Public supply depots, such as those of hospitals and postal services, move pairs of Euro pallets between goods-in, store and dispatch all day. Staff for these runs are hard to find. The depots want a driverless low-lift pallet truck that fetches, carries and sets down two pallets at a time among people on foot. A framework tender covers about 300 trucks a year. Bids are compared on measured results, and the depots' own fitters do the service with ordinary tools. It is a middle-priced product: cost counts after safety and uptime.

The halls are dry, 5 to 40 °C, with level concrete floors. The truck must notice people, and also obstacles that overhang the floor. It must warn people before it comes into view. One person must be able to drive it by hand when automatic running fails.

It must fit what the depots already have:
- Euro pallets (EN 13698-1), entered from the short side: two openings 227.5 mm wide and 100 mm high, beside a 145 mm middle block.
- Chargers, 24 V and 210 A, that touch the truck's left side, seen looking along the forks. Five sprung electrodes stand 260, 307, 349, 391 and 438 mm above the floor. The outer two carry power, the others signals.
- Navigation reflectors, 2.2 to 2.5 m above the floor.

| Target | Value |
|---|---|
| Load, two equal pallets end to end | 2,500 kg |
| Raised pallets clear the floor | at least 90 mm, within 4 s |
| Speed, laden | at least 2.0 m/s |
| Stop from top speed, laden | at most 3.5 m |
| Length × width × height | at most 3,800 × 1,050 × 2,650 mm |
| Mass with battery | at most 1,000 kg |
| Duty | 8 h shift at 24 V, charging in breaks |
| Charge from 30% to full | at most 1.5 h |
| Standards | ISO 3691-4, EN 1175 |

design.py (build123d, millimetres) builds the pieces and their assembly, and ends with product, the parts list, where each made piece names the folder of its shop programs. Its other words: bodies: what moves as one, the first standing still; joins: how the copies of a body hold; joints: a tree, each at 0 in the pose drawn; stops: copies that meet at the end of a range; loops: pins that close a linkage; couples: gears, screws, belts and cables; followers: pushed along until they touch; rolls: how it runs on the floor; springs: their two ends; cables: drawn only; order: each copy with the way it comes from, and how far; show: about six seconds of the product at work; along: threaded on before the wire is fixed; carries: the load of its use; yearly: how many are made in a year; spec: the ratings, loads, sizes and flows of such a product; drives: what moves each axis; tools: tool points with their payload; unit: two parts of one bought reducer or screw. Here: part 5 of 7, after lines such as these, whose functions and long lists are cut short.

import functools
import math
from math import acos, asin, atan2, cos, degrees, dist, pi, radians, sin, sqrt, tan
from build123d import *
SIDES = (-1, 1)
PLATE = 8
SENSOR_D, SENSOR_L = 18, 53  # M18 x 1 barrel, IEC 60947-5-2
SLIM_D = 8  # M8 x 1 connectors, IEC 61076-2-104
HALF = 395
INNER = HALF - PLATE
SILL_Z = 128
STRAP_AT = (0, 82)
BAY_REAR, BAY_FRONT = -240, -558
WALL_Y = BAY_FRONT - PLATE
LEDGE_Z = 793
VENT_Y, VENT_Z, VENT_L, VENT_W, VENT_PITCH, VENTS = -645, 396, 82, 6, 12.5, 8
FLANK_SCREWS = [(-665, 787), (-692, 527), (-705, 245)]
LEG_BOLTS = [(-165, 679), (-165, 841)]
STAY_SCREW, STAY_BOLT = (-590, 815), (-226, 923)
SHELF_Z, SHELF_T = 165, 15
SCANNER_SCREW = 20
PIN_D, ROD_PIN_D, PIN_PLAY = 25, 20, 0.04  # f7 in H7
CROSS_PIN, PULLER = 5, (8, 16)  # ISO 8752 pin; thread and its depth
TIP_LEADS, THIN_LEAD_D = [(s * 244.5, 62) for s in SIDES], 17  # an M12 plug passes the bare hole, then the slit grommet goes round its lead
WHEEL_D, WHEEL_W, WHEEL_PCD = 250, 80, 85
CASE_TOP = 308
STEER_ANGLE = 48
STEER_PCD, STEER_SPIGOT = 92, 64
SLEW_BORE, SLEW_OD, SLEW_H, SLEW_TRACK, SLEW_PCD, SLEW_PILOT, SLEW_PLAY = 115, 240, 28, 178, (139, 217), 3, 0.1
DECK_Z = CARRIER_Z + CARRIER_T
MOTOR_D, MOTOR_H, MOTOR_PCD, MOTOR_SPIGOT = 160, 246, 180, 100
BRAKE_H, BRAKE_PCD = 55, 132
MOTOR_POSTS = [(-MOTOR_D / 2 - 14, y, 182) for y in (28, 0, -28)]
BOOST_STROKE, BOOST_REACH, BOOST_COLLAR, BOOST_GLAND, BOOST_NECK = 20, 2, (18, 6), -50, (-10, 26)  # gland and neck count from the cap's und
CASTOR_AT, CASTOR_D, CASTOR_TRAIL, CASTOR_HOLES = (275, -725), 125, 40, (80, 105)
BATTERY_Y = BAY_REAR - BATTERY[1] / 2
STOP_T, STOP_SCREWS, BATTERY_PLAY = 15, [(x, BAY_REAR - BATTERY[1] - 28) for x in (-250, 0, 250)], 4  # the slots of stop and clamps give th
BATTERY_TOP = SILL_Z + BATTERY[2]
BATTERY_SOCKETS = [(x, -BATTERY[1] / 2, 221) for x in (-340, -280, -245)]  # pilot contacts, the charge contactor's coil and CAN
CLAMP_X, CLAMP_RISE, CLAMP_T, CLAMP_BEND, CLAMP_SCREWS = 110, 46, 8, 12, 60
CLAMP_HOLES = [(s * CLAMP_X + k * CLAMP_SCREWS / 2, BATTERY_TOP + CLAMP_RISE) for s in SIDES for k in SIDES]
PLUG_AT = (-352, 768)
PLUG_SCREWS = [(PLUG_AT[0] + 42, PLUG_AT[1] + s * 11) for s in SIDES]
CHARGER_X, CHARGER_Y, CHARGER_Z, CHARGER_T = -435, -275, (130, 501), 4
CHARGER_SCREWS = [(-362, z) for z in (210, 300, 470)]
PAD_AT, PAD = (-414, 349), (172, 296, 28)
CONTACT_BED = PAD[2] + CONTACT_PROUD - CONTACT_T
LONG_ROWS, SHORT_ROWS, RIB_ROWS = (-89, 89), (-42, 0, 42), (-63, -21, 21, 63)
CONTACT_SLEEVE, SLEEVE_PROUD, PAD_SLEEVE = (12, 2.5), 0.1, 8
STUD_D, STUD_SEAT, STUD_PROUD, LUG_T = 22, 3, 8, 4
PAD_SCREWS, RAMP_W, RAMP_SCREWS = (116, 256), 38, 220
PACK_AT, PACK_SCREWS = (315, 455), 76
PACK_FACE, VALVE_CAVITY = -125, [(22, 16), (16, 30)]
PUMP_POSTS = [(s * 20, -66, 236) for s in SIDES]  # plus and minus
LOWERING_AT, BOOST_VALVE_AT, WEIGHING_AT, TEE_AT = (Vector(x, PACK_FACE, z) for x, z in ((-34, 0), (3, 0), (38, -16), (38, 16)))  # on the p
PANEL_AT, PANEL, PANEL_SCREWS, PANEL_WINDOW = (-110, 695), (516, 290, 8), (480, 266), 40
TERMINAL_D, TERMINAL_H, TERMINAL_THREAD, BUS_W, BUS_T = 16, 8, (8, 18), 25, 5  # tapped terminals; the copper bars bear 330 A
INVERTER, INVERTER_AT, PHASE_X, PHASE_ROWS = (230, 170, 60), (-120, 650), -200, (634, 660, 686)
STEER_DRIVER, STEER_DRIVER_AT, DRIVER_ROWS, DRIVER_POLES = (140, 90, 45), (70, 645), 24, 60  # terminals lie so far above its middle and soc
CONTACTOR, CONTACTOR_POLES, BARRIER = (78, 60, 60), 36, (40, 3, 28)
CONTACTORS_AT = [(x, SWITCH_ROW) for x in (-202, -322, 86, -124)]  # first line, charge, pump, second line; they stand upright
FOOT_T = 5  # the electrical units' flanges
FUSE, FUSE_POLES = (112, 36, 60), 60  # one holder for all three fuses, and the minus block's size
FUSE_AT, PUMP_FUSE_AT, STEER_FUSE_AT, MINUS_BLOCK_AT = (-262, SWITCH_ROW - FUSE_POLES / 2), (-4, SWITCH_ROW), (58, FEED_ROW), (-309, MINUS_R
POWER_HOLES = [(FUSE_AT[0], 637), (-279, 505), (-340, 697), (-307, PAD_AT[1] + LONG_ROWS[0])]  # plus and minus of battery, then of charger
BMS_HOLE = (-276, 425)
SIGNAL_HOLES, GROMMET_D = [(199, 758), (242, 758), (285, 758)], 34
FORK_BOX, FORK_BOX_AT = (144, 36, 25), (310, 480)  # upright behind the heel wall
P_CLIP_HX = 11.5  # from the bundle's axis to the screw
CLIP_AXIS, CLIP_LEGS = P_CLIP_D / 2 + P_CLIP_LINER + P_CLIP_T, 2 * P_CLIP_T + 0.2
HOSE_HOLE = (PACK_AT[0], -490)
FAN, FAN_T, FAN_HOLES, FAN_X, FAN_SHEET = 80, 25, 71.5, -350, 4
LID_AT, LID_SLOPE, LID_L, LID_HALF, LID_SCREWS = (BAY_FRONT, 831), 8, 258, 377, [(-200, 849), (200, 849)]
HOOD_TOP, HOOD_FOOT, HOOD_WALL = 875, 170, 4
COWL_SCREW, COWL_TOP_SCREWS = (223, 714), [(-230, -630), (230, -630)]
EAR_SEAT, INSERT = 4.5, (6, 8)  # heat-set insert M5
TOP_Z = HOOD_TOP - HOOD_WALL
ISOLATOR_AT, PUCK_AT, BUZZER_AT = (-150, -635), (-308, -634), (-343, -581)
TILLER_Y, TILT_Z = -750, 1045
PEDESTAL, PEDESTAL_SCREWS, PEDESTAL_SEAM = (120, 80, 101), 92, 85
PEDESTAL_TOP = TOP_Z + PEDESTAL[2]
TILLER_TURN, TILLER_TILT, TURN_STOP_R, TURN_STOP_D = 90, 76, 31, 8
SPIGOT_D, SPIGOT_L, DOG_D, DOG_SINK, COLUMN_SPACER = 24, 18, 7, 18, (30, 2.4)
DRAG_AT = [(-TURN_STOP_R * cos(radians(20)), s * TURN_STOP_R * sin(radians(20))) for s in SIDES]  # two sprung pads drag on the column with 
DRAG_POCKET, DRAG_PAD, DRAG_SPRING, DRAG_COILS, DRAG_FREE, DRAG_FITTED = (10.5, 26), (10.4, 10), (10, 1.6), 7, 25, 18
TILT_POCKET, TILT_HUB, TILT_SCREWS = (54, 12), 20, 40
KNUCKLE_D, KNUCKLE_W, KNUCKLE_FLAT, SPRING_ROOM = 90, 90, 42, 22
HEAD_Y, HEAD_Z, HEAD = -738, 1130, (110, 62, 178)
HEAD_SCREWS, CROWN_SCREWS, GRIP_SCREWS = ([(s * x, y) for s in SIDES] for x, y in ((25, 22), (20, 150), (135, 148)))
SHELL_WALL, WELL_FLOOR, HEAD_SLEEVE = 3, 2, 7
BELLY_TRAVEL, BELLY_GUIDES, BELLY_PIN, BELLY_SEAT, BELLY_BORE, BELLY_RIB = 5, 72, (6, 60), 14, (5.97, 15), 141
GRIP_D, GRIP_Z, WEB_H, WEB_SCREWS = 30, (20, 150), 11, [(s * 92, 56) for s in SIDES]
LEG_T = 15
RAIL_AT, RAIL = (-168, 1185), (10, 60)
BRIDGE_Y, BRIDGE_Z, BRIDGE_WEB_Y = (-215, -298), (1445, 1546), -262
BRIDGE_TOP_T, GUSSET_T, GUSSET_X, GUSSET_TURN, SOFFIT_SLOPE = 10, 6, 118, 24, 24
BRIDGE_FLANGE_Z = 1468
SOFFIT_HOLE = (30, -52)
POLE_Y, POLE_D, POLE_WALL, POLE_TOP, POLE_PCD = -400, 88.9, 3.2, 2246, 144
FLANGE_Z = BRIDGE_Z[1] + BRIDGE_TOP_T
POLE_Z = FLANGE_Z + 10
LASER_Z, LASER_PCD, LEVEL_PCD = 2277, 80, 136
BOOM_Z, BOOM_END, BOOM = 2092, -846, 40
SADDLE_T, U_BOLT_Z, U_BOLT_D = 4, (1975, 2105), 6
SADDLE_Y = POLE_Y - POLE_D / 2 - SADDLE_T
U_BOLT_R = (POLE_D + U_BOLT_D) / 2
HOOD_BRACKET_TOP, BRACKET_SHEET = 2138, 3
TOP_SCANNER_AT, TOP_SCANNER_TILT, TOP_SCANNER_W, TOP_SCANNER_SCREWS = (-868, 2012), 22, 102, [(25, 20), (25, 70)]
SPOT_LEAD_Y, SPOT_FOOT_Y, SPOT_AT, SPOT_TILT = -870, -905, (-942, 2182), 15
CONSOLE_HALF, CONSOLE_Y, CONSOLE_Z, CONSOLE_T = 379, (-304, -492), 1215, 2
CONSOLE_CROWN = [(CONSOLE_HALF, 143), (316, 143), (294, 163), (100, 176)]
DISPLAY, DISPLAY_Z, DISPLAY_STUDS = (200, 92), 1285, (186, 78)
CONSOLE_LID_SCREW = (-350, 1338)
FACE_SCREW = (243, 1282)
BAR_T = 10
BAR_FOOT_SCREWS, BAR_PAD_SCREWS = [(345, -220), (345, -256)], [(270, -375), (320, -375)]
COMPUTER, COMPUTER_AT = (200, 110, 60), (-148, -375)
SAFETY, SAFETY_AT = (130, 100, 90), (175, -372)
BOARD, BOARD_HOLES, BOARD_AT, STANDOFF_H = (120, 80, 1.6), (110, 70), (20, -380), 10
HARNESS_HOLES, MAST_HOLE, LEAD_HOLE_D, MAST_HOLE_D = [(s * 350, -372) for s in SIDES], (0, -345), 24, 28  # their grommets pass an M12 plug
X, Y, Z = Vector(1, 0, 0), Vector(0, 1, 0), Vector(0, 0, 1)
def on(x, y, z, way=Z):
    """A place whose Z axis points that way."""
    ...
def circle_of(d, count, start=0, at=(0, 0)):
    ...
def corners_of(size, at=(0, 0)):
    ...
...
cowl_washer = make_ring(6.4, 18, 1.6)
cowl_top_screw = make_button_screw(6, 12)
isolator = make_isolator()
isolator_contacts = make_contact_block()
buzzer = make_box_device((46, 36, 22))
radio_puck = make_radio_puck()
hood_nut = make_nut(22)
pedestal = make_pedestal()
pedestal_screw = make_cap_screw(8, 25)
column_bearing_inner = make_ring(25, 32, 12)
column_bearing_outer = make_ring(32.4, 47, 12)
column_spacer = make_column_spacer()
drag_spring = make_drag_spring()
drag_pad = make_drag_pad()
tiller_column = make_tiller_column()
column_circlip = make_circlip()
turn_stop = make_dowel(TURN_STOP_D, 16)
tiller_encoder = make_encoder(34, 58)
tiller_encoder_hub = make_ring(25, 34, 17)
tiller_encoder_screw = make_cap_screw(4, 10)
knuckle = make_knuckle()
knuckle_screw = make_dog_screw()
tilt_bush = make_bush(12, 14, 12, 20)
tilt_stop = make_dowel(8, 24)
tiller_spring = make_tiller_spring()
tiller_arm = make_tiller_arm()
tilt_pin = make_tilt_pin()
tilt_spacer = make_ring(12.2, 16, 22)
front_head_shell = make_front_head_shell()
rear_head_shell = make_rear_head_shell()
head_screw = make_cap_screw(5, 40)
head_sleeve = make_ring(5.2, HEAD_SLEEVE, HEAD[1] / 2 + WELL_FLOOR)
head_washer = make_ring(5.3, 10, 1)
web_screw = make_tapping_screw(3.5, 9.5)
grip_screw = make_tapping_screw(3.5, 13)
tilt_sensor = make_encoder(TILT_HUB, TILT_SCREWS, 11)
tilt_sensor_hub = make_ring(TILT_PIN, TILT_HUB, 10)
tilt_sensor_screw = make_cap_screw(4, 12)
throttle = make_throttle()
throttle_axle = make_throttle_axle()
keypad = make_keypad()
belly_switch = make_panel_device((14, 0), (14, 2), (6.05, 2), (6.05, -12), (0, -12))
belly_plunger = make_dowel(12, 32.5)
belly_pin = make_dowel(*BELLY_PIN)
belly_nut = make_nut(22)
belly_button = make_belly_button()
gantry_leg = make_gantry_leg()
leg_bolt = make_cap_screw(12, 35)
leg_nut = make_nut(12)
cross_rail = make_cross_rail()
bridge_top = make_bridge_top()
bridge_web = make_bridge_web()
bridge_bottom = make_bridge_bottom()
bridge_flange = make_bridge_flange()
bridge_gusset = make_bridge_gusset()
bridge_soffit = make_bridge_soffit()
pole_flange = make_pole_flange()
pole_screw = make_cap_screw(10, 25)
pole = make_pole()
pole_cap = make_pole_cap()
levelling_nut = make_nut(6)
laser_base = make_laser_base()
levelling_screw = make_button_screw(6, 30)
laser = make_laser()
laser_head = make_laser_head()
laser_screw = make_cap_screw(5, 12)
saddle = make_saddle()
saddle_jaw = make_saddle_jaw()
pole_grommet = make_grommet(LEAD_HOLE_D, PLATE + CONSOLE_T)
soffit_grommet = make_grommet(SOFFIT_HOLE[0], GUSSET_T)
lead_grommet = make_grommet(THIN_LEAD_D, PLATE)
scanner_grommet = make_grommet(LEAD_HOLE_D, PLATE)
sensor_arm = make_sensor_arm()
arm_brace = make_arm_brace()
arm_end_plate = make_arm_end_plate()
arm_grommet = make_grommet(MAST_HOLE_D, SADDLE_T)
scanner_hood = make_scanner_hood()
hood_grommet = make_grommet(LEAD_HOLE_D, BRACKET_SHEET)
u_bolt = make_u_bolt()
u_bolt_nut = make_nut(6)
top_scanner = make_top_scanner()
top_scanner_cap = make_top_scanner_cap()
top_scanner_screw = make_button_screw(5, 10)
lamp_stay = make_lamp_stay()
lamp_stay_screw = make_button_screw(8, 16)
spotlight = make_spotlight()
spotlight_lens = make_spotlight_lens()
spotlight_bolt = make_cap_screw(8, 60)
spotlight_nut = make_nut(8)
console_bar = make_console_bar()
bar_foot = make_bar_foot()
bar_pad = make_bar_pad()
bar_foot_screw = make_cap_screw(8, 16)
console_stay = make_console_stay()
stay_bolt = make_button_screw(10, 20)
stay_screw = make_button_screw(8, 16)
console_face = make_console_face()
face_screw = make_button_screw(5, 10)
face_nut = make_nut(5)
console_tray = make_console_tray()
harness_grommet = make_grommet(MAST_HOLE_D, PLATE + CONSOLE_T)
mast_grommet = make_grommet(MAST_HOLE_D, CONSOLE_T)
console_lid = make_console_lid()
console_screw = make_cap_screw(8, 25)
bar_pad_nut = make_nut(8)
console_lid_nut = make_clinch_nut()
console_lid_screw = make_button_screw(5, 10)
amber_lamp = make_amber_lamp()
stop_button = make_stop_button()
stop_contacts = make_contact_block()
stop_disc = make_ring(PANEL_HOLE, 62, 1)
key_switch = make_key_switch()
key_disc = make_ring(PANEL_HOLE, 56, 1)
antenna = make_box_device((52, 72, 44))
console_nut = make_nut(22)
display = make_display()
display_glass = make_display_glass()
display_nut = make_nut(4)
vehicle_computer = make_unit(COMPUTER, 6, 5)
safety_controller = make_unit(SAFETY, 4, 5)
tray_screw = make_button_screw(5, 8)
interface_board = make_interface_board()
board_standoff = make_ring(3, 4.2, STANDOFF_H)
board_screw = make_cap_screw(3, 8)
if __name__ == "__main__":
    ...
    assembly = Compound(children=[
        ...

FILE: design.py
        *[BRAKE * Pos(x, y, BRAKE_H) * brake_screw for x, y in circle_of(BRAKE_PCD, 3, 90)],  # Brake screw
        BRAKE * Pos(0, 0, BRAKE_H) * travel_encoder,  # Travel encoder-1
        BRAKE * Pos(0, 0, BRAKE_H + 1) * travel_encoder_hub,  # Travel encoder hub-1
        *[BRAKE * Pos(x, y, BRAKE_H + 4) * encoder_screw for x, y in pair(70)],  # Encoder screw
        STEER * Pos(0, 0, DECK_Z) * steering_motor,  # Steering motor-1
        STEER * Pos(0, 0, DECK_Z) * steering_rotor,  # Steering rotor-1
        PINION * Pos(0, 0, DECK_Z) * steering_shaft,  # Steering shaft-1
        *[STEER * Pos(x, y, DECK_Z + 8) * steering_screw for x, y in circle_of(STEER_PCD, 4)],  # Steering screw
        PINION * Pos(0, 0, CASE_TOP - 2) * steering_pinion,  # Steering pinion-1
        PINION * Pos(6.5, 0, CASE_TOP + 1) * pinion_key,  # Pinion key-1
        STEER * Pos(0, 0, CASE_TOP - 4) * pinion_washer,  # Pinion washer-1
        STEER * Pos(0, 0, CASE_TOP - 4) * DOWN * pinion_screw,  # Pinion screw-1
        TOOTH_EYE * tooth_sensor,  # Tooth sensor-1
        REFERENCE_EYE * reference_sensor,  # Reference sensor-1
        *[at * Pos(0, 0, -depth) * DOWN * sensor_nut for at, depth in SENSOR_SEATS],  # Sensor nut
        *[at * castor_plate for at in CASTORS],  # Castor plate
        *[at * castor_fork for at in CASTORS],  # Castor fork
        *[at * across(0, CASTOR_TRAIL, CASTOR_D / 2) * castor_wheel for at in CASTORS],  # Castor wheel
        *[at * Pos(x, y, SHELF_Z - 8) * DOWN * castor_screw for at in CASTORS for x, y in corners_of(CASTOR_HOLES)],  # Castor screw
        Pos(0, BATTERY_Y, SILL_Z) * battery,  # Battery-1
        *[Pos(s * CLAMP_X, BAY_REAR, BATTERY_TOP) * battery_clamp for s in SIDES],  # Battery clamp
        *[facing_front(x, BAY_REAR - CLAMP_T, z) * clamp_washer for x, z in CLAMP_HOLES],  # Clamp washer
        *[facing_front(x, BAY_REAR - CLAMP_T - 1.6, z) * clamp_screw for x, z in CLAMP_HOLES],  # Clamp screw
        *[Pos(x, y, SILL_Z + STOP_T) * battery_stop_washer for x, y in STOP_SCREWS],  # Battery stop washer
        *[Pos(x, y, SILL_Z + STOP_T + 2) * battery_stop_screw for x, y in STOP_SCREWS],  # Battery stop screw
        Pos(STRAP_AT[0], BAY_FRONT, 0) * earth_strap,  # Earth strap-1
        on(STRAP_AT[0], BAY_FRONT + 3, STRAP_AT[1], Y) * strap_washer,  # Strap washer-1
        on(STRAP_AT[0], BAY_FRONT + 4.6, STRAP_AT[1], Y) * strap_screw,  # Strap screw-1
        Plane((PLUG_AT[0], BAY_FRONT, PLUG_AT[1]), x_dir=X, z_dir=Y).location * battery_plug,  # Battery plug-1
        *[on(x, BAY_FRONT + 4, z, Y) * plug_screw for x, z in PLUG_SCREWS],  # Plug screw
        Pos(0, *LID_AT) * battery_lid,  # Battery lid-1
        *[on(x, BAY_FRONT + 2, z, Y) * battery_lid_screw for x, z in LID_SCREWS],  # Battery lid screw
        Pos(0, 0, 0) * charger_carrier,  # Charger carrier-1
        Pos(-HALF, BAY_FRONT, CHARGER_Z[1]) * charger_cap,  # Charger cap-1
        *[on(x, BAY_FRONT + CHARGER_T, z, Y) * charger_screw for x, z in CHARGER_SCREWS],  # Charger screw
        PAD_PLACE * contact_pad,  # Contact pad-1
        *[PAD_PLACE * Pos(x, y, 0) * pad_sleeve for x, y in corners_of(PAD_SCREWS)],  # Pad sleeve
        *[PAD_PLACE * Pos(x, y, PAD[2]) * pad_washer for x, y in corners_of(PAD_SCREWS)],  # Pad washer
        *[PAD_PLACE * Pos(x, y, PAD[2] + 1.6) * pad_screw for x, y in corners_of(PAD_SCREWS)],  # Pad screw
        *[PAD_PLACE * Pos(x, y, -CHARGER_T) * DOWN * pad_nut for x, y in corners_of(PAD_SCREWS)],  # Pad nut
        *[PAD_PLACE * Pos(x, y, -SLEEVE_PROUD) * contact_sleeve for x, y in CONTACT_STUDS],  # Contact sleeve
        *[PAD_PLACE * Pos(0, v, CONTACT_BED) * power_contact for v in LONG_ROWS],  # Power contact
        *[PAD_PLACE * Pos(0, v, CONTACT_BED) * pilot_contact for v in SHORT_ROWS],  # Pilot contact
        *[PAD_PLACE * Pos(*at, -SLEEVE_PROUD) * DOWN * contact_lug for at in PILOT_STUDS],  # Contact lug
        *[PAD_PLACE * Pos(*at, -SLEEVE_PROUD) * DOWN * contact_washer for at in CONTACT_STUDS if at not in PILOT_STUDS],  # Contact washer
        *[PAD_PLACE * Pos(x, y, -SLEEVE_PROUD - 1.6) * DOWN * contact_screw for x, y in CONTACT_STUDS],  # Contact screw
        *[PAD_PLACE * Pos(*at, -STUD_PROUD) * power_stud for at in POWER_STUDS],  # Power stud
        *[PAD_PLACE * Pos(*at, -STUD_PROUD) * DOWN * power_lug for at in POWER_STUDS],  # Power lug
        *[PAD_PLACE * Pos(*at, -STUD_PROUD - LUG_T) * DOWN * lug_washer for at in POWER_STUDS],  # Lug washer
        *[PAD_PLACE * Pos(*at, -STUD_PROUD - LUG_T - 2.5) * DOWN * lug_screw for at in POWER_STUDS],  # Lug screw
        PAD_PLACE * Location((PAD[0] / 2, 0, 0), (90, 0, 0)) * contact_ramp,  # Contact ramp-1
        *[PAD_PLACE * Pos(PAD[0] / 2 + 10, s * RAMP_SCREWS / 2, -CHARGER_T) * DOWN * ramp_screw for s in SIDES],  # Ramp screw
        PANEL_PLACE * electrical_panel,  # Electrical panel-1
        *[on_panel(at) * panel_screw for at in corners_of(PANEL_SCREWS, PANEL_AT)],  # Panel screw
        INVERTER_PLACE * traction_inverter,  # Traction inverter-1
        DRIVER_PLACE * steering_driver,  # Steering driver-1
        *[on_panel(at) * UPRIGHT * contactor for at in CONTACTORS_AT],  # Contactor
        on_panel(FUSE_AT) * UPRIGHT * main_fuse,  # Main fuse-1
        on_panel(PUMP_FUSE_AT) * pump_fuse,  # Pump fuse-1
        on_panel(STEER_FUSE_AT) * steering_fuse,  # Steering fuse-1
        on_panel(MINUS_BLOCK_AT) * minus_block,  # Minus block-1
        *[on_panel(at, FOOT_T) * unit_screw for at in PANEL_FEET],  # Unit screw
        on_terminal((0, 0)) * supply_busbar,  # Supply busbar-1
        *[on_terminal(at) * link_busbar for at, _ in BUS_LINKS],  # Link busbar
        on_terminal((0, 0)) * feed_busbar,  # Feed busbar-1
        on_terminal((0, 0)) * minus_busbar,  # Minus busbar-1
        *[at * main_lug for at in MAIN_LUGS.values()],  # Main lug
        *[at * motor_lug for at in MOTOR_LUGS.values()],  # Motor lug
        *[at * small_lug for at in SMALL_LUGS.values()],  # Small lug
        *[at * terminal_screw for at in TERMINAL_SCREWS],  # Terminal screw
        JUNCTION_PLACE * junction_box,  # Junction box-1
        SAFETY_PLACE * safety_module,  # Safety module-1
        *[facing_front(x, WALL_Y - FOOT_T, z) * junction_screw for x, z in BOX_FEET],  # Junction screw
        *[at * signal_plug for at in SIGNAL_PLUGS],  # Signal plug
        *[at * tiller_plug for at in SLIM_PLUGS],  # Tiller plug
        *[at * battery_data_plug for at in BATTERY_DATA],  # Battery data plug
        FORK_BOX_PLACE * fork_box,  # Fork box-1
        *[FORK_BOX_PLACE * Pos(x, y, FOOT_T) * fork_box_screw for x, y in feet(FORK_BOX)],  # Fork box screw
        *[FORK_BOX_PLACE * Pos(*port) * fork_plug for port in FORK_PORTS],  # Fork plug

        *[at * Pos(P_CLIP_HX, 0, 0) * Rot(0, 0, 180) * p_clip_band for at in CLIPS],  # P-clip band
        *[at * Pos(P_CLIP_HX, 0, 0) * Rot(0, 0, 180) * p_clip_liner for at in CLIPS],  # P-clip liner
        *[at * Pos(0, 0, CLIP_LEGS) * clip_washer for at in CLIPS],  # Clip washer
        *[at * Pos(0, 0, CLIP_LEGS + 1) * clip_screw for at in CLIPS],  # Clip screw
        *[at * grommet for at in (*(facing_front(x, BAY_FRONT, z) for x, z in (*POWER_HOLES, *SIGNAL_HOLES, BMS_HOLE)), on(SIGNAL_HOLES[2][0], BAY_REAR, SIGNAL_HOLES[2][1], Y), Pos(*HOSE_HOLE, SILL_Z - PLATE))],  # Grommet
        across(FAN_X - FAN_T, VENT_Y, VENT_Z) * fan,  # Fan-1
        Pos(FAN_X, WALL_Y, VENT_Z) * fan_bracket,  # Fan bracket-1
        *[on(FAN_X - FAN_T, y, z, -X) * fan_screw for y, z in corners_of((FAN_HOLES, FAN_HOLES), (VENT_Y, VENT_Z))],  # Fan screw
        *[facing_front(FAN_X + 30, WALL_Y - FAN_SHEET, VENT_Z + s * 25) * fan_bracket_screw for s in SIDES],  # Fan bracket screw
        Pos(0, 0, 0) * left_flank,  # Left flank-1
        Pos(0, 0, 0) * right_flank,  # Right flank-1
        *[on(s * (HALF + 2), y, z, s * X) * flank_screw for s in SIDES for y, z in FLANK_SCREWS],  # Flank screw
        *[on(s * HALF, y, z, s * X) * pillar_washer for s in SIDES for y, z in FLANK_SCREWS],  # Pillar washer
        *[on(s * INNER, y, z, -s * X) * flank_sleeve for s in SIDES for y, z in FLANK_SCREWS],  # Flank sleeve
        *[on(s * (INNER - HOOD_WALL), y, z, -s * X) * flank_washer for s in SIDES for y, z in FLANK_SCREWS],  # Flank washer
        *[on(s * (INNER - HOOD_WALL - 1.6), y, z, -s * X) * flank_nut for s in SIDES for y, z in FLANK_SCREWS],  # Flank nut
        Pos(0, 0, 0) * front_cover,  # Front cover-1
        *[at * cover_tab for at in COVER_SCREWS],  # Cover tab
        Pos(0, 0, 0) * left_cover_hook,  # Left cover hook-1
        Pos(0, 0, 0) * right_cover_hook,  # Right cover hook-1
        Pos(0, 0, 0) * cowl,  # Cowl-1
        *[at * cowl_bridge for at in COVER_SCREWS],  # Cowl bridge
        *[at * Pos(0, 0, -EAR_SEAT) * cowl_insert for at in COVER_SCREWS],  # Cowl insert
        *[at * Pos(0, 0, -1) * cowl_front_screw for at in COVER_SCREWS],  # Cowl front screw
        POD_SCREW * pod_screw,  # Pod screw-1
        POD_SCREW * Pos(0, 0, -HOOD_WALL - 0.05) * DOWN * pod_nut,  # Pod nut-1
        *[Pos(x, y, TOP_Z) * cowl_sleeve for x, y in COWL_TOP_SCREWS],  # Cowl sleeve
        *[Pos(x, y, HOOD_TOP) * cowl_washer for x, y in COWL_TOP_SCREWS],  # Cowl washer
        *[Pos(x, y, HOOD_TOP + 1.6) * cowl_top_screw for x, y in COWL_TOP_SCREWS],  # Cowl top screw
        Pos(*ISOLATOR_AT, TOP_Z) * isolator,  # Isolator-1
        Pos(*ISOLATOR_AT, TOP_Z) * isolator_contacts,  # Isolator contacts-1
        Pos(*BUZZER_AT, TOP_Z) * buzzer,  # Buzzer-1
        Pos(*PUCK_AT, HOOD_TOP) * radio_puck,  # Radio puck-1
        *[Pos(*at, z) * DOWN * hood_nut for at, z in ((ISOLATOR_AT, TOP_Z - PLATE), (BUZZER_AT, TOP_Z - PLATE), (PUCK_AT, TOP_Z))],  # Hood nut
        Pos(0, TILLER_Y, TOP_Z) * pedestal,  # Pedestal-1
        *[on(x, y, TOP_Z - PLATE, -Z) * pedestal_screw for x, y in pair(PEDESTAL_SCREWS, (0, TILLER_Y))],  # Pedestal screw
        *[Pos(0, TILLER_Y, z) * column_bearing_inner for z in (TOP_Z, PEDESTAL_TOP - 12)],  # Column bearing inner
        *[Pos(0, TILLER_Y, z) * column_bearing_outer for z in (TOP_Z, PEDESTAL_TOP - 12)],  # Column bearing outer
        Pos(0, TILLER_Y, TOP_Z + 12) * column_spacer,  # Column spacer-1
        *[Pos(x, TILLER_Y + y, PEDESTAL_TOP - DRAG_POCKET[1]) * drag_spring for x, y in DRAG_AT],  # Drag spring
        *[Pos(x, TILLER_Y + y, PEDESTAL_TOP - DRAG_POCKET[1] + DRAG_FITTED) * drag_pad for x, y in DRAG_AT],  # Drag pad
        Pos(0, TILLER_Y, PEDESTAL_TOP) * tiller_column,  # Tiller column-1
        Pos(0, TILLER_Y, TOP_Z - 1.25) * column_circlip,  # Column circlip-1
        Pos(TURN_STOP_R, TILLER_Y, PEDESTAL_TOP - 6) * turn_stop,  # Turn stop-1
        Location((0, TILLER_Y, TOP_Z - PLATE), (180, 0, 90)) * tiller_encoder,  # Tiller encoder-1
        Pos(0, TILLER_Y, TOP_Z - PLATE - 18) * tiller_encoder_hub,  # Tiller encoder hub-1
        *[on(x, y, TOP_Z - PLATE - 4, -Z) * tiller_encoder_screw for x, y in circle_of(58, 2, 90, (0, TILLER_Y))],  # Tiller encoder screw
        TILT * knuckle,  # Knuckle-1
        TILT * on(0, (SPIGOT_D - PIN_PLAY) / 2, SPIGOT_L / 2 - KNUCKLE_FLAT, Y) * knuckle_screw,  # Knuckle screw-1
        *[TILT * at * tilt_bush for at in (on(TILT_POCKET[1] - KNUCKLE_W / 2, 0, 0, -X), on(KNUCKLE_W / 2 - SPRING_ROOM, 0, 0, X))],  # Tilt bush
        TILT * on(-25, KNUCKLE_D / 2 - 16, -4, Y) * tilt_stop,  # Tilt stop-1
        TILT * tiller_spring,  # Tiller spring-1
        TILT * tiller_arm,  # Tiller arm-1
        TILT * across(0, 0, 0) * tilt_pin,  # Tilt pin-1
        TILT * across(KNUCKLE_W / 2 - SPRING_ROOM + 1, 0, 0) * tilt_spacer,  # Tilt spacer-1
        HEAD_FRONT * front_head_shell,  # Front head shell-1
        HEAD_REAR * rear_head_shell,  # Rear head shell-1
        *[HEAD_REAR * Pos(*at, -HEAD[1] / 2) * head_sleeve for at in HEAD_SCREWS],  # Head sleeve
        *[HEAD_REAR * Pos(*at, WELL_FLOOR) * head_washer for at in HEAD_SCREWS],  # Head washer
        *[HEAD_REAR * Pos(*at, WELL_FLOOR + 1) * head_screw for at in HEAD_SCREWS],  # Head screw
        *[HEAD_FRONT * Pos(*at, WELL_FLOOR) * web_screw for at in WEB_SCREWS],  # Web screw
        *[HEAD_REAR * Pos(*at, WELL_FLOOR) * grip_screw for at in CROWN_SCREWS + GRIP_SCREWS],  # Grip screw
        TILT_SENSOR * tilt_sensor,  # Tilt sensor-1
        TILT_SENSOR * Pos(0, 0, 1.1) * tilt_sensor_hub,  # Tilt sensor hub-1
        *[TILT_SENSOR * Pos(*at, 4) * tilt_sensor_screw for at in pair(TILT_SCREWS)],  # Tilt sensor screw
        *[at * throttle for at in THROTTLES],  # Throttle
        *[at * throttle_axle for at in THROTTLES],  # Throttle axle
        TILLER_HEAD * facing_front(0, -HEAD[1] / 2, 110) * keypad,  # Keypad-1
        BELLY * belly_switch,  # Belly switch-1
        BELLY * Pos(0, 0, -6) * belly_plunger,  # Belly plunger-1
        BELLY * Pos(0, 0, -SHELL_WALL - 0.36) * DOWN * belly_nut,  # Belly nut-1
        BELLY * Pos(0, 0, BELLY_TRAVEL) * belly_button,  # Belly button-1
        *[BELLY * Pos(*at, BELLY_TRAVEL + BELLY_SEAT) * DOWN * belly_pin for at in pair(BELLY_GUIDES)],  # Belly pin
        *[Pos(s * (HALF + LEG_T / 2), 0, 0) * gantry_leg for s in SIDES],  # Gantry leg
        *[on(s * (HALF + LEG_T), y, z, s * X) * leg_bolt for s in SIDES for y, z in LEG_BOLTS],  # Leg bolt
        *[on(s * INNER, y, z, -s * X) * leg_nut for s in SIDES for y, z in LEG_BOLTS],  # Leg nut
        Pos(0, *RAIL_AT) * cross_rail,  # Cross rail-1
        Pos(0, 0, BRIDGE_Z[1]) * bridge_top,  # Bridge top-1
        Pos(0, BRIDGE_WEB_Y, BRIDGE_Z[0]) * bridge_web,  # Bridge web-1
        Pos(0, 0, BRIDGE_Z[0]) * bridge_bottom,  # Bridge bottom-1
        *[flipped(s, BRIDGE_FLANGE_Z) * bridge_flange for s in SIDES],  # Bridge flange
        *[Location((s * GUSSET_X, BRIDGE_WEB_Y - GUSSET_T / 2 * sin(radians(GUSSET_TURN)), BRIDGE_Z[0]), (0, 0, -s * GUSSET_TURN)) * bridge_gusset for s in SIDES],  # Bridge gusset
        SOFFIT * bridge_soffit,  # Bridge soffit-1
        Pos(0, POLE_Y, FLANGE_Z) * pole_flange,  # Pole flange-1
        *[Pos(x, y, POLE_Z) * pole_screw for x, y in circle_of(POLE_PCD, 4, 0, (0, POLE_Y))],  # Pole screw
        Pos(0, POLE_Y, POLE_Z) * pole,  # Pole-1
        Pos(0, POLE_Y, POLE_TOP) * pole_cap,  # Pole cap-1
        *[Pos(x, y, z) * levelling_nut for z in (LASER_Z - 5 - NUTS[6][1], POLE_TOP + PLATE) for x, y in circle_of(LEVEL_PCD, 3, 90, (0, POLE_Y))],  # Levelling nut
        Pos(0, POLE_Y, LASER_Z) * laser_base,  # Laser base-1
        *[Pos(x, y, LASER_Z) * levelling_screw for x, y in circle_of(LEVEL_PCD, 3, 90, (0, POLE_Y))],  # Levelling screw
        Pos(0, POLE_Y, LASER_Z) * laser,  # Laser-1
        Pos(0, POLE_Y, LASER_Z) * laser_head,  # Laser head-1
        *[on(x, y, LASER_Z - 5, -Z) * laser_screw for x, y in circle_of(LASER_PCD, 3, 30, (0, POLE_Y))],  # Laser screw
        Pos(0, SADDLE_Y, BOOM_Z) * saddle,  # Saddle-1
        *[Pos(0, POLE_Y) * flipped(s, z - up * PLATE) * saddle_jaw for up, z in zip(SIDES, U_BOLT_Z) for s in SIDES],  # Saddle jaw
        on(0, SADDLE_Y, BOOM_Z, Y) * pole_grommet,  # Pole grommet-1
        SOFFIT * Pos(0, SOFFIT_HOLE[1], -GUSSET_T) * soffit_grommet,  # Soffit grommet-1
        *[facing_front(x, 0, z) * lead_grommet for x, z in TIP_LEADS],  # Lead grommet
        *[at * scanner_grommet for at in SCANNER_LEADS],  # Scanner grommet
        Pos(0, SADDLE_Y, BOOM_Z) * sensor_arm,  # Sensor arm-1
        Pos(0, SADDLE_Y, BOOM_Z - BOOM / 2) * arm_brace,  # Arm brace-1
        Pos(0, BOOM_END, BOOM_Z) * arm_end_plate,  # Arm end plate-1
        facing_front(0, BOOM_END, BOOM_Z) * arm_grommet,  # Arm grommet-1
        Pos(0, BOOM_END, HOOD_BRACKET_TOP) * scanner_hood,  # Scanner hood-1
        Pos(0, SPOT_LEAD_Y, HOOD_BRACKET_TOP - BRACKET_SHEET) * hood_grommet,  # Hood grommet-1
        *[Pos(0, POLE_Y, z) * u_bolt for z in U_BOLT_Z],  # U bolt
        *[facing_front(s * U_BOLT_R, SADDLE_Y, z) * u_bolt_nut for z in U_BOLT_Z for s in SIDES],  # U bolt nut
        TOP_SCANNER * top_scanner,  # Top scanner-1
        TOP_SCANNER * top_scanner_cap,  # Top scanner cap-1
        *[on(s * (TOP_SCANNER_W / 2 + BRACKET_SHEET), y, z, s * X) * top_scanner_screw for s in SIDES for y, z in TOP_SCANNER_HOLES],  # Top scanner screw
        Pos(0, SPOT_FOOT_Y, HOOD_BRACKET_TOP) * lamp_stay,  # Lamp stay-1
        Pos(0, SPOT_FOOT_Y, HOOD_BRACKET_TOP + BRACKET_SHEET) * lamp_stay_screw,  # Lamp stay screw-1
        SPOT * spotlight,  # Spotlight-1
        SPOT * spotlight_lens,  # Spotlight lens-1
        on(-25, *SPOT_AT, -X) * spotlight_bolt,  # Spotlight bolt-1
        *[at * spotlight_nut for at in (on(0, SPOT_FOOT_Y, HOOD_BRACKET_TOP - BRACKET_SHEET, -Z), on(25, *SPOT_AT, X))],  # Spotlight nut
        *[Pos(s * (CONSOLE_HALF - BAR_T / 2), 0, 0) * console_bar for s in SIDES],  # Console bar
        *[flipped(s, LEDGE_Z + PLATE / 2) * bar_foot for s in SIDES],  # Bar foot
        *[flipped(s, CONSOLE_Z - PLATE / 2) * bar_pad for s in SIDES],  # Bar pad
        *[Pos(s * x, y, LEDGE_Z + PLATE) * bar_foot_screw for s in SIDES for x, y in BAR_FOOT_SCREWS],  # Bar foot screw
        *[Pos(s * (INNER - PLATE / 2), 0, 0) * console_stay for s in SIDES],  # Console stay
        *[on(s * INNER, *STAY_BOLT, s * X) * stay_bolt for s in SIDES],  # Stay bolt
        *[on(s * CONSOLE_HALF, *STAY_SCREW, -s * X) * stay_screw for s in SIDES],  # Stay screw
        Pos(0, 0, CONSOLE_Z) * console_face,  # Console face-1
        *[on_facet(s, *FACE_SCREW) * face_screw for s in SIDES],  # Face screw
        *[on_facet(s, *FACE_SCREW) * Pos(0, 0, -CONSOLE_T) * DOWN * face_nut for s in SIDES],  # Face nut
        Pos(0, 0, CONSOLE_Z) * console_tray,  # Console tray-1
        *[Pos(*at, CONSOLE_Z - PLATE) * harness_grommet for at in HARNESS_HOLES],  # Harness grommet
        Pos(*MAST_HOLE, CONSOLE_Z + CONSOLE_CROWN[-1][1] - 4) * mast_grommet,  # Mast grommet-1
        Pos(0, 0, CONSOLE_Z) * console_lid,  # Console lid-1
        *[Pos(s * x, y, TRAY_Z) * console_screw for s in SIDES for x, y in BAR_PAD_SCREWS],  # Console screw
        *[on(s * x, y, CONSOLE_Z - PLATE, -Z) * bar_pad_nut for s in SIDES for x, y in BAR_PAD_SCREWS],  # Bar pad nut
        *[on(s * (CONSOLE_HALF - 2 * CONSOLE_T), *CONSOLE_LID_SCREW, -s * X) * console_lid_nut for s in SIDES],  # Console lid nut
        *[on(s * CONSOLE_HALF, *CONSOLE_LID_SCREW, s * X) * console_lid_screw for s in SIDES],  # Console lid screw
        *[at * amber_lamp for at in LAMPS],  # Amber lamp
        *[at * Pos(0, 0, 1) * stop_button for at in STOPS],  # Stop button
        *[at * Pos(0, 0, 1) * stop_contacts for at in STOPS],  # Stop contacts
        *[at * stop_disc for at in STOPS],  # Stop disc
        KEY_PLACE * Pos(0, 0, 1) * key_switch,  # Key switch-1
        KEY_PLACE * key_disc,  # Key disc-1
        ANTENNA * antenna,  # Antenna-1
        *[at * Pos(0, 0, -CONSOLE_T) * DOWN * console_nut for at in (*LAMPS, *STOPS, KEY_PLACE, ANTENNA)],  # Console nut
        DISPLAY_PLACE * display,  # Display-1
        DISPLAY_PLACE * display_glass,  # Display glass-1
        *[DISPLAY_PLACE * Pos(x, y, -CONSOLE_T) * DOWN * display_nut for x, y in corners_of(DISPLAY_STUDS)],  # Display nut
        Pos(*COMPUTER_AT, TRAY_Z) * vehicle_computer,  # Vehicle computer-1
        Pos(*SAFETY_AT, TRAY_Z) * safety_controller,  # Safety controller-1
        *[on(x, y, CONSOLE_Z, -Z) * tray_screw for x, y in (*feet(COMPUTER, COMPUTER_AT), *feet(SAFETY, SAFETY_AT))],  # Tray screw
        Pos(*BOARD_AT, CONSOLE_Z + STANDOFF_H) * interface_board,  # Interface board-1
        *[Pos(x, y, CONSOLE_Z) * board_standoff for x, y in corners_of(BOARD_HOLES, BOARD_AT)],  # Board standoff
        *[Pos(x, y, CONSOLE_Z + STANDOFF_H + BOARD[2]) * board_screw for x, y in corners_of(BOARD_HOLES, BOARD_AT)],  # Board screw
    ])

# ---------------------------------------------------------------- product
S355, S235, IRON = "structural steel S355", "mild steel S235", "ductile iron"  # the iron is EN-GJS-500-7
PAINT, GREY, BLACK, ORANGE, RED, TREAD = "#2f3031 paint", "#3c3d3f plastic", "#1c1c1d plastic", "#f2691e plastic", "#e03a22 plastic", "#c9822f plastic"
PITCH = {4: 0.7, 5: 0.8, 6: 1, 8: 1.25, 10: 1.5, 12: 1.75, SENSOR_D: 1, 22: 1.5}
TRACTION = "AC traction motor 24 V 2.8 kW, 9 N m rated, 32 N m peak, 3,400 rpm"
GEARBOX = "upright wheel-drive gearbox 20:1, helical and spiral bevel in oil, on taper roller bearings, 650 N m"
STEERING = "brushless steering motor 24 V 400 W with absolute multi-turn encoder and 40:1 planetary gearbox, 45 N m, 75 rpm"
SLEWING = "sealed four-point ball slewing bearing 115 x 240 x 29"
SPRING_BRAKE = "spring-applied brake 32 N m, 24 V, bore 25, 148 x 55"
ENCODER = "hollow-shaft encoder 24 V, a safe two-channel output and a second for the drive, bore 12 with clamp ring"
ANGLE_SENSOR = "hollow-shaft absolute encoder 24 V, bore 25 with clamp ring"
TILT_ENCODER = "hollow-shaft Hall angle sensor 24 V, two safe channels, bore 12, 30 x 11"
THROTTLE = "butterfly thumb throttle with Hall sensor, centring spring and end stops, 5 V"
PUSH_SWITCH = "momentary safety push switch 22 mm, 2 NC with positive opening and 1 NO, 24 V 1 A, sprung plunger 12 mm, stroke 6"
DRIVE_WHEEL = "drive wheel 250 x 80, polyurethane on iron, five holes, 1,500 kg"
CASTOR = "heavy swivel castor, top plate 140 x 110, 125 x 50 polyurethane, 650 kg"
CYLINDER = "single-acting hydraulic cylinder 50/30 x 130, 441 closed, eye ends for 25 mm pins, 250 bar"
P_CLIP = "P-clip 6 mm, band 12 wide, rubber-lined steel, M5"
BOOSTER = "single-acting hydraulic plunger cylinder 14 x 20 with stop collar, neck M22 x 1.5, port G 1/8, 250 bar"
POWER_PACK = "hydraulic power pack 24 V 2.2 kW, 5.3 l/min at 200 bar, with tank, check valve, 210 bar relief valve, normally closed lowering valve between a sieve and a pressure-compensated flow regulator of 5 l/min, pressure sensor, and a valve cavity with a tee on its port"
BOOST_VALVE = "proportional seat-type pressure reducing cartridge M22 x 1.5 with reverse check, 250 bar in, 0 to 90 bar out, 24 V 0.8 A; when dead its inlet is shut and its outlet open to the tank"
SCANNER = "safety laser scanner 270 degrees, 24 V 4 W"
OBSTACLE = "obstacle laser scanner 24 V 6 W"
BLUE_SPOT = "blue LED warning spotlight 24 V 6 W"
NAVIGATOR = "navigation laser scanner 360 degrees, 24 V 10 W, Ethernet"
STOP = "emergency stop button 22 mm, 40 mm head, 2 NC"
ISOLATOR = "emergency-off button 22 mm, flat 46 mm head, 2 NC"
TERMINAL = "operator display with keys, 24 V 3 W, CAN"


def made(folder, material, finish):
    return {"folder": folder, "material": material, "finish": finish}


def unit(name, finish, grams, threads=()):
    return {"bought": name, "finish": finish, "grams": grams, **({"threads": threads} if threads else {})}


def tapped(d, depth, starts, way, male=False):
    return [{"male": male, "d": d, "pitch": PITCH[d], "from": at, "to": Vector(at) + way * depth} for at in starts]


def socket_threads(starts, way=Z, male=True, d=None):
    return [{**thread, "pitch": 1} for at in starts for thread in tapped(d or socket_d(at), 7, [Vector(at) + way], way, male)]


def terminal_threads(posts, height=0, way=Z):
    return tapped(*TERMINAL_THREAD, [Vector(at) + way * (height + TERMINAL_H) for at in posts], -way)


def fuse(name, grams):
    return unit(f"{name} 48 V in its holder, two M8 terminals", BLACK, grams, terminal_threads(pair(FUSE_POLES), FUSE[2]))


def device(name, finish, grams):
    return unit(name, finish, grams, tapped(22, 22, [(0, 0, 0)], -Z, male=True))


def bush(size, grams):
    return {**unit(f"flanged composite bush {size}", "tin-plated steel", grams), "material": "mild steel strip with sintered bronze and PTFE lining"}


def rubber_grommet(hole, wall, grams, kind="rubber"):
    return {**unit(f"{kind} grommet for a {hole} hole in a {wall} wall, bore {hole - 6}", "black rubber", grams), "material": "rubber"}


def cross_pin(length):
    return unit(f"slotted spring pin ISO 8752 {CROSS_PIN} x {length}", "spring steel", length / 10)


PHOTOCELL = unit("photocell M18, 24 V", "nickel", 60, tapped(SENSOR_D, SENSOR_L, [(0, 0, 0)], -Z, male=True))
PROXIMITY = unit("inductive proximity sensor M18, 24 V", "nickel", 60, tapped(SENSOR_D, SENSOR_L, [(0, 0, 0)], -Z, male=True))
SAFE_PROXIMITY = unit("inductive safety sensor M18, 24 V, two channels, PL d", "nickel", 60, tapped(SENSOR_D, SENSOR_L, [(0, 0, 0)], -Z, male=True))
TOOTH_COUNTER = unit("two-channel Hall gear tooth sensor M18, 24 V", "nickel", 60, tapped(SENSOR_D, SENSOR_L, [(0, 0, 0)], -Z, male=True))
LARGE_WASHER = unit("large washer ISO 7093 M6", "blackened steel", 3)
PANEL_NUT = unit("panel nut M22 x 1.5", "grey plastic", 3, tapped(22, 6, [(0, 0, 0)], Z))
M12_PLUG = unit("keyed M12 plug, IEC 61076-2-101, moulded on its lead", BLACK, 12, socket_threads([(0, 0, 0)], male=False))

PIECES = {
    "Post plate": made("post_plate", S355, PAINT),
    "Pillar plate": made("pillar_plate", S355, PAINT),
    "Rear bulkhead": made("rear_bulkhead", S355, PAINT),
    "Front bulkhead": made("front_bulkhead", S355, PAINT),
    "Battery floor": made("battery_floor", S355, PAINT),
    "Sill bar": made("sill_bar", S355, PAINT),
    "Battery stop": made("battery_stop", S355, PAINT),
    "Ledge": made("ledge", S355, PAINT),
    "Frame rib": made("frame_rib", S355, PAINT),
    "Sensor rib": made("sensor_rib", S355, PAINT),
    "Castor shelf": made("castor_shelf", S355, PAINT),
    "Spring bracket": made("spring_bracket", S355, PAINT),
    "Bracket web": made("bracket_web", S355, PAINT),
    "Top plate": made("top_plate", S355, PAINT),
    "Left bumper corner": made("left_bumper_corner", S355, PAINT),
    "Right bumper corner": made("right_bumper_corner", S355, PAINT),
    "Horn cheek": made("horn_cheek", S355, PAINT),
    "Nut block": made("nut_block", S355, PAINT),
    "Left toe plate": made("left_toe_plate", S355, PAINT),
    "Right toe plate": made("right_toe_plate", S355, PAINT),
    "Toe screw": {"bought": "ISO10642 M10x30", "finish": "blackened steel"},
    "Bumper beam": made("bumper_beam", S355, PAINT),
    "Front skirt": made("front_skirt", S355, PAINT),
    "Step": made("step", S235, PAINT),
    "Apron": made("apron", S235, PAINT),
    "Beam screw": {"bought": "ISO7380 M8x16", "finish": "blackened steel"},
    "Left scanner guard": made("left_scanner_guard", S235, PAINT),
    "Right scanner guard": made("right_scanner_guard", S235, PAINT),
    "Guard roof": made("guard_roof", S235, PAINT),
    "Guard side rib": made("guard_side_rib", S235, PAINT),
    "Guard front rib": made("guard_front_rib", S235, PAINT),
    "Guard side screw": {"bought": "ISO7380 M8x16"},
    "Guard front screw": {"bought": "ISO7380 M8x16"},
    "Corner scanner": unit(SCANNER, BLACK, 800, tapped(5, 10, [(0, s * SCANNER_SCREW, 0) for s in SIDES], -Z)),
    "Scanner display": unit(SCANNER, "#e6e2d2 plastic", 5),
    "Scanner screw": {"bought": "ISO7380 M5x12", "finish": "blackened steel"},
    "Lift cover": made("lift_cover", S235, PAINT),
    "Lift cover washer": {"bought": "ISO7089 M6", "finish": "blackened steel"},
    "Lift cover screw": {"bought": "ISO7380 M6x16", "finish": "blackened steel"},
    "Heel wall": made("heel_wall", S355, PAINT),
    "Heel cap": made("heel_cap", S355, PAINT),
    "Apron cheek": made("apron_cheek", S235, PAINT),
    "Heel apron": made("heel_apron", S235, PAINT),
    "Apron screw": {"bought": "ISO7380 M5x10", "finish": "blackened steel"},
    "Heel skirt": made("heel_skirt", S235, PAINT),
    "Heel foot": made("heel_foot", S235, PAINT),
    "Skirt nut": {"bought": "CLINCH M5"},
    "Skirt screw": {"bought": "ISO10642 M5x16", "finish": "blackened steel"},
    "Heel rib": made("heel_rib", S355, PAINT),
    "Heel post": made("heel_post", S355, PAINT),
    "Fork": made("fork", S355, PAINT),
    "Fork stiffener": made("fork_stiffener", S355, PAINT),
    "Fork nose": made("fork_nose", "cast steel", PAINT),
    "Pivot block": made("pivot_block", S355, PAINT),
    "Lead conduit": made("lead_conduit", S235, PAINT),
    "Tip sensor": PHOTOCELL,
    "Pallet sensor": PHOTOCELL,
    "Lift lever": made("lift_lever", IRON, PAINT),
    "Upper link": made("upper_link", IRON, PAINT),
    "Lever bush": bush("25 x 28 x 21.5, flange 35", 24),
    "Link bush": bush("25 x 28 x 21.5, flange 35", 24),
    "Crank bush": bush("25 x 28 x 21.5, flange 35", 24),
    "Frame pin": made("frame_pin", "alloy steel 42CrMo4", "steel"),
    "Frame cross pin": cross_pin(50),
    "Heel pin": made("heel_pin", "alloy steel 42CrMo4", "steel"),
    "Heel spacer": made("heel_spacer", S355, "zinc steel"),
    "Heel cross pin": cross_pin(50),
    "Push rod": made("push_rod", S355, PAINT),
    "Heel cheek": made("heel_cheek", S355, PAINT),
    "Tip cheek": made("tip_cheek", S355, PAINT),
    "Crank pin": made("crank_pin", "alloy steel 42CrMo4", "steel"),
    "Arm pin": made("arm_pin", "alloy steel 42CrMo4", "steel"),
    "Rod cross pin": cross_pin(32),
    "Wheel arm": made("wheel_arm", IRON, PAINT),
    "Arm bush": bush("25 x 28 x 21.5, flange 35", 24),
    "Lug bush": unit("wrapped composite bush 20 x 23 x 15", "tin-plated steel", 11),
    "Hub bush": unit("wrapped composite bush 20 x 23 x 40", "tin-plated steel", 30),
    "Arm shaft": made("arm_shaft", "alloy steel 42CrMo4", "steel"),
    "Shaft cross pin": cross_pin(50),
    "Bogie shaft": made("bogie_shaft", "alloy steel 42CrMo4", "steel"),
    "Bogie cross pin": cross_pin(40),
    "Bogie plate": made("bogie_plate", S355, "zinc steel"),
    "Bogie bush": bush("20 x 23 x 11.5, flange 30", 12),
    "Bogie shim": unit("shim ring DIN 988 20 x 28 x 1", "steel", 2.4),
    "Roller axle": made("roller_axle", "steel C45", "blackened steel"),
    "Axle screw": {"bought": "ISO10642 M8x25", "finish": "blackened steel"},
    "Axle shim": unit("shim ring DIN 988 20 x 28 x 1.2", "steel", 2.8),
    "Load roller": unit("load roller 85 x 75, polyurethane on steel, seats for two 6204, 800 kg", TREAD, 1100),
    "Roller bearing inner": {"bought": "BEARING 6204"},
    "Roller bearing outer": {"bought": "BEARING 6204"},
    "Ram barrel": unit(CYLINDER, "grey paint", 4600),
    "Ram rod": unit(CYLINDER, "chrome", 2500),
    "Power pack": unit(POWER_PACK, "black paint", 13000, tapped(10, 20, [(x, 0, 0) for x, _ in pair(PACK_SCREWS)], -Y) + tapped(*VALVE_CAVITY[0], [BOOST_VALVE_AT], Y) + terminal_threads(PUMP_POSTS)),
    "Boost valve": unit(BOOST_VALVE, "zinc steel", 320, tapped(22, VALVE_CAVITY[0][1] - 2, [(0, 0, 0)], -Z, male=True)),
    "Pack screw": {"bought": "ISO4762 M10x25", "finish": "blackened steel"},
    "Lift sensor": PROXIMITY,
    "Drive carrier": made("drive_carrier", S355, PAINT),
    "Guide sleeve": made("guide_sleeve", S355, PAINT),
    "Guide bush": bush("30 x 34 x 26, flange 42", 45),
    "Guide post": made("guide_post", "alloy steel 42CrMo4", "steel"),
    "Post washer": unit("heavy washer DIN 7349 M12", "blackened steel", 27),
    "Post screw": {"bought": "ISO4762 M12x30", "finish": "blackened steel"},
    "Spring cap": made("spring_cap", S355, PAINT),
    "Spring cap screw": {"bought": "ISO4017 M12x80", "finish": "blackened steel"},
    "Boost barrel": unit(BOOSTER, "zinc steel", 600, tapped(22, BOOST_NECK[1] - BOOST_NECK[0], [(0, 0, BOOST_NECK[0])], Z, male=True)),
    "Boost plunger": unit(BOOSTER, "chrome", 155),
    "Boost nut": unit("lock nut M22 x 1.5", "zinc steel", 12, tapped(22, 6, [(0, 0, 0)], Z)),
    "Stop tube": made("stop_tube", S235, PAINT),
    "Drive spring": made("drive_spring", "spring steel", "blackened steel"),
    "Slewing inner": unit(SLEWING, "steel", 2800),
    "Slewing outer": unit(SLEWING, "steel", 4000, tapped(8, SLEW_H, [(x, y, 1) for x, y in circle_of(SLEW_PCD[1], 6, STEER_ANGLE - 30)], Z)),
    "Inner ring screw": {"bought": "ISO4762 M8x50", "finish": "blackened steel"},
    "Outer ring screw": {"bought": "ISO4762 M8x40", "finish": "blackened steel"},
    "Ring gear": made("ring_gear", "steel C45", "blackened steel"),
    "Ring dowel": {"bought": "ISO2338 6x16"},
    "Gear case": unit(GEARBOX, "grey paint", 13000, tapped(8, 12, [(x, y, CASE_TOP) for x, y in circle_of(SLEW_PCD[0], 6, 30)], -Z)),
    "Gear output": unit(GEARBOX, "steel", 4000, tapped(12, 18, [(x, y, 10) for x, y in circle_of(WHEEL_PCD, 5)], Z)),
    "Gear layshaft": unit(GEARBOX, "steel", 2100),
    "Gear input": unit(GEARBOX, "steel", 400),
    "Drive rim": unit(DRIVE_WHEEL, "grey paint", 5000),
    "Drive tyre": unit(DRIVE_WHEEL, TREAD, 1900),
    "Wheel bolt": {"bought": "ISO4762 M12x30", "finish": "blackened steel"},
    "Traction stator": unit(TRACTION, "aluminium", 17000, tapped(6, 14, [(x, y, MOTOR_H) for x, y in circle_of(BRAKE_PCD, 3, 90)], -Z) + terminal_threads(MOTOR_POSTS, way=-X)),
    "Traction rotor": unit(TRACTION, "steel", 8000),

    "Motor screw": {"bought": "ISO4762 M8x25", "finish": "blackened steel"},
    "Motor key": unit("parallel key DIN 6885 B 6 x 6 x 25", "steel", 7),
    "Brake key": unit("parallel key DIN 6885 B 8 x 7 x 20", "steel", 9),
    "Brake body": unit(SPRING_BRAKE, "zinc steel", 3800, tapped(4, 10, [(x, y, BRAKE_H) for x, y in pair(70)], -Z)),
    "Brake disc": unit(SPRING_BRAKE, "steel", 415),
    "Brake screw": {"bought": "ISO4762 M6x65", "finish": "blackened steel"},
    "Travel encoder": unit(ENCODER, BLACK, 120),
    "Travel encoder hub": unit(ENCODER, "steel", 40),
    "Encoder screw": {"bought": "ISO4762 M4x12", "finish": "blackened steel"},
    "Steering motor": unit(STEERING, "black paint", 3300),
    "Steering rotor": unit(STEERING, "steel", 520),
    "Steering shaft": unit(STEERING, "steel", 1230, tapped(6, 17.5, [(0, 0, CASE_TOP - 1.5 - DECK_Z)], Z)),
    "Steering screw": {"bought": "ISO4762 M6x20", "finish": "blackened steel"},
    "Steering pinion": made("steering_pinion", "alloy steel 42CrMo4", "blackened steel"),
    "Pinion key": unit("parallel key DIN 6885 B 6 x 6 x 18", "steel", 5),
    "Pinion washer": unit("shaft end washer 6.4 x 28 x 2", "zinc steel", 9),
    "Pinion screw": {"bought": "ISO4762 M6x16", "finish": "blackened steel"},
    "Tooth sensor": TOOTH_COUNTER,
    "Reference sensor": SAFE_PROXIMITY,
    "Sensor nut": unit("lock nut M18 x 1", "nickel", 8, tapped(SENSOR_D, 4, [(0, 0, 0)], Z)),
    "Castor plate": unit(CASTOR, "zinc steel", 1300),
    "Castor fork": unit(CASTOR, "zinc steel", 1200),
    "Castor wheel": unit(CASTOR, TREAD, 1900),
    "Castor screw": {"bought": "ISO4762 M10x20", "finish": "blackened steel"},
    "Battery": unit("lithium-ion traction battery 24 V 300 Ah in a steel case, with protection (BMS), thermistors, pilot input, charge contactor output, CAN and a control outlet fused at 10 A",
                    "#4a4b4d paint", 140000, socket_threads(BATTERY_SOCKETS, -Y)),
    "Battery clamp": made("battery_clamp", S235, PAINT),
    "Clamp screw": {"bought": "ISO4762 M8x16", "finish": "blackened steel"},
    "Clamp washer": {"bought": "ISO7089 M8"},
    "Battery stop washer": {"bought": "ISO7089 M10"},
    "Battery stop screw": {"bought": "ISO4762 M10x25", "finish": "blackened steel"},
    "Earth strap": {**unit("antistatic strap 25 x 3, conductive rubber", "black rubber", 9), "material": "rubber"},
    "Strap washer": LARGE_WASHER,
    "Strap screw": {"bought": "ISO4762 M6x12", "finish": "blackened steel"},
    "Battery plug": unit("battery connector pair, 24 V 320 A continuous, 2 poles and 4 auxiliary contacts, EN 1175", "#d9d9d6 plastic", 350),
    "Plug screw": {"bought": "ISO4762 M6x10", "finish": "blackened steel"},
    "Battery lid": made("battery_lid", "steel DC01", "#f2691e paint"),
    "Battery lid screw": {"bought": "ISO7380 M6x8", "finish": "blackened steel"},
    "Charger carrier": made("charger_carrier", S235, PAINT),
    "Charger cap": made("charger_cap", S235, PAINT),
    "Charger screw": {"bought": "ISO4762 M8x12", "finish": "blackened steel"},
    "Contact pad": made("contact_pad", "acetal (POM)", BLACK),
    "Pad sleeve": unit("steel spacer sleeve 6.2 x 8 x 28", "zinc steel", 4.4),
    "Pad washer": {"bought": "ISO7089 M6", "finish": "blackened steel"},
    "Pad screw": {"bought": "ISO7380 M6x40", "finish": "blackened steel"},
    "Pad nut": {"bought": "ISO4032 M6"},
    "Contact sleeve": made("contact_sleeve", "copper", "copper"),
    "Power contact": made("power_contact", "brass C360", "brass"),
    "Pilot contact": made("pilot_contact", "brass C360", "brass"),
    "Contact lug": unit("cable lug, ring 6.4, tinned copper", "tin", 1.8),
    "Contact washer": LARGE_WASHER,
    "Power stud": made("power_stud", "brass C360", "brass"),
    "Power lug": unit("tubular cable lug DIN 46235, 50 mm2, M10, tinned copper", "tin", 45),
    "Lug washer": unit("conical spring washer DIN 6796 M10, drawn pressed flat", "spring steel", 6.5),
    "Lug screw": {"bought": "ISO4762 M10x25"},
    "Contact screw": {"bought": "ISO4762 M6x30", "finish": "blackened steel"},
    "Contact ramp": made("contact_ramp", "acetal (POM)", "#9a9ca0 plastic"),
    "Ramp screw": {"bought": "ISO4762 M5x16", "finish": "blackened steel"},
    "Electrical panel": made("electrical_panel", "aluminium 5052-H32", "aluminium"),
    "Panel screw": {"bought": "ISO4762 M8x16", "finish": "blackened steel"},
    "Traction inverter": unit("AC traction motor controller 24 V 350 A, five M8 terminals, two CAN ports, with proportional valve, fan and coil outputs", "aluminium", 2800,
                              socket_threads(INVERTER_PORTS) + terminal_threads(INVERTER_POSTS, INVERTER[2])),
    "Steering driver": unit("steering motor controller 24 V 50 A, CAN", "aluminium", 700, socket_threads(DRIVER_PORTS) + terminal_threads(DRIVER_POSTS, STEER_DRIVER[2])),
    "Contactor": unit("sealed DC contactor, coil 24 V, 400 A, breaks 2,000 A, M8 terminals 36 apart with a barrier, with mirror contact and lead", BLACK, 500, terminal_threads(CONTACTOR_POSTS, CONTACTOR[2])),
    "Main fuse": fuse("slow fuse 300 A", 180),
    "Pump fuse": fuse("fuse 160 A", 175),
    "Steering fuse": fuse("fuse 40 A", 170),
    "Minus block": unit("insulated busbar support, three M8 terminals", BLACK, 170, terminal_threads(MINUS_POSTS, FUSE[2])),
    "Unit screw": {"bought": "ISO4762 M5x10", "finish": "blackened steel"},
    "Supply busbar": made("supply_busbar", "copper", "tin"),
    "Link busbar": made("link_busbar", "copper", "tin"),
    "Feed busbar": made("feed_busbar", "copper", "tin"),
    "Minus busbar": made("minus_busbar", "copper", "tin"),
    "Main lug": unit("tubular cable lug DIN 46235, 50 mm2, M8, tinned copper", "tin", 45),
    "Motor lug": unit("tubular cable lug DIN 46235, 35 mm2, M8, tinned copper", "tin", 30),
    "Small lug": unit("tubular cable lug DIN 46235, 6 mm2, M8, tinned copper", "tin", 5),
    "Terminal screw": unit("socket terminal screw M8 x 20 with captive spring washer", "zinc steel", 16, tapped(*TERMINAL_THREAD, [(0, 0, 0)], -Z, male=True)),
    "Junction box": unit("CAN input and output box 24 V 10 A, nine M12 sockets and one M8", BLACK, 380, socket_threads(JUNCTION_PORTS)),
    "Safety module": unit("safe input, output and speed monitoring module of the safety controller, 24 V, outputs 2 A, PL d, eleven M12 sockets and two M8", "#e3c21c plastic", 650, socket_threads(SAFETY_PORTS)),
    "Signal plug": M12_PLUG,
    "Tiller plug": unit("keyed M8 plug, IEC 61076-2-104, moulded on its lead", BLACK, 5, socket_threads([(0, 0, 0)], male=False, d=SLIM_D)),
    "Battery data plug": M12_PLUG,
    "Fork box": unit("passive sensor distribution box 24 V, four M12 sockets", BLACK, 130, socket_threads(FORK_PORTS)),
    "Fork box screw": {"bought": "ISO4762 M5x12", "finish": "blackened steel"},
    "Fork plug": M12_PLUG,
    "P-clip band": {"bought": P_CLIP, "material": "zinc steel", "finish": "zinc steel", "grams": 4.4},
    "P-clip liner": {"bought": P_CLIP, "material": "rubber", "finish": "black rubber", "grams": 0.7, "flexible": True},
    "Clip washer": {"bought": "ISO7089 M5"},
    "Clip screw": {"bought": "ISO4762 M5x8", "finish": "blackened steel"},
    "Junction screw": {"bought": "ISO4762 M5x10", "finish": "blackened steel"},
    "Grommet": rubber_grommet(GROMMET_D, PLATE, 7),
    "Fan": unit("fan 80 x 25, 24 V 2 W", BLACK, 85),
    "Fan bracket": made("fan_bracket", S235, PAINT),
    "Fan screw": {"bought": "ISO4762 M4x30", "finish": "blackened steel"},
    "Fan bracket screw": {"bought": "ISO4762 M6x10", "finish": "blackened steel"},
    "Left flank": made("left_flank", "ABS", ORANGE),
    "Right flank": made("right_flank", "ABS", ORANGE),
    "Flank screw": {"bought": "ISO7380 M8x30", "finish": "blackened steel"},
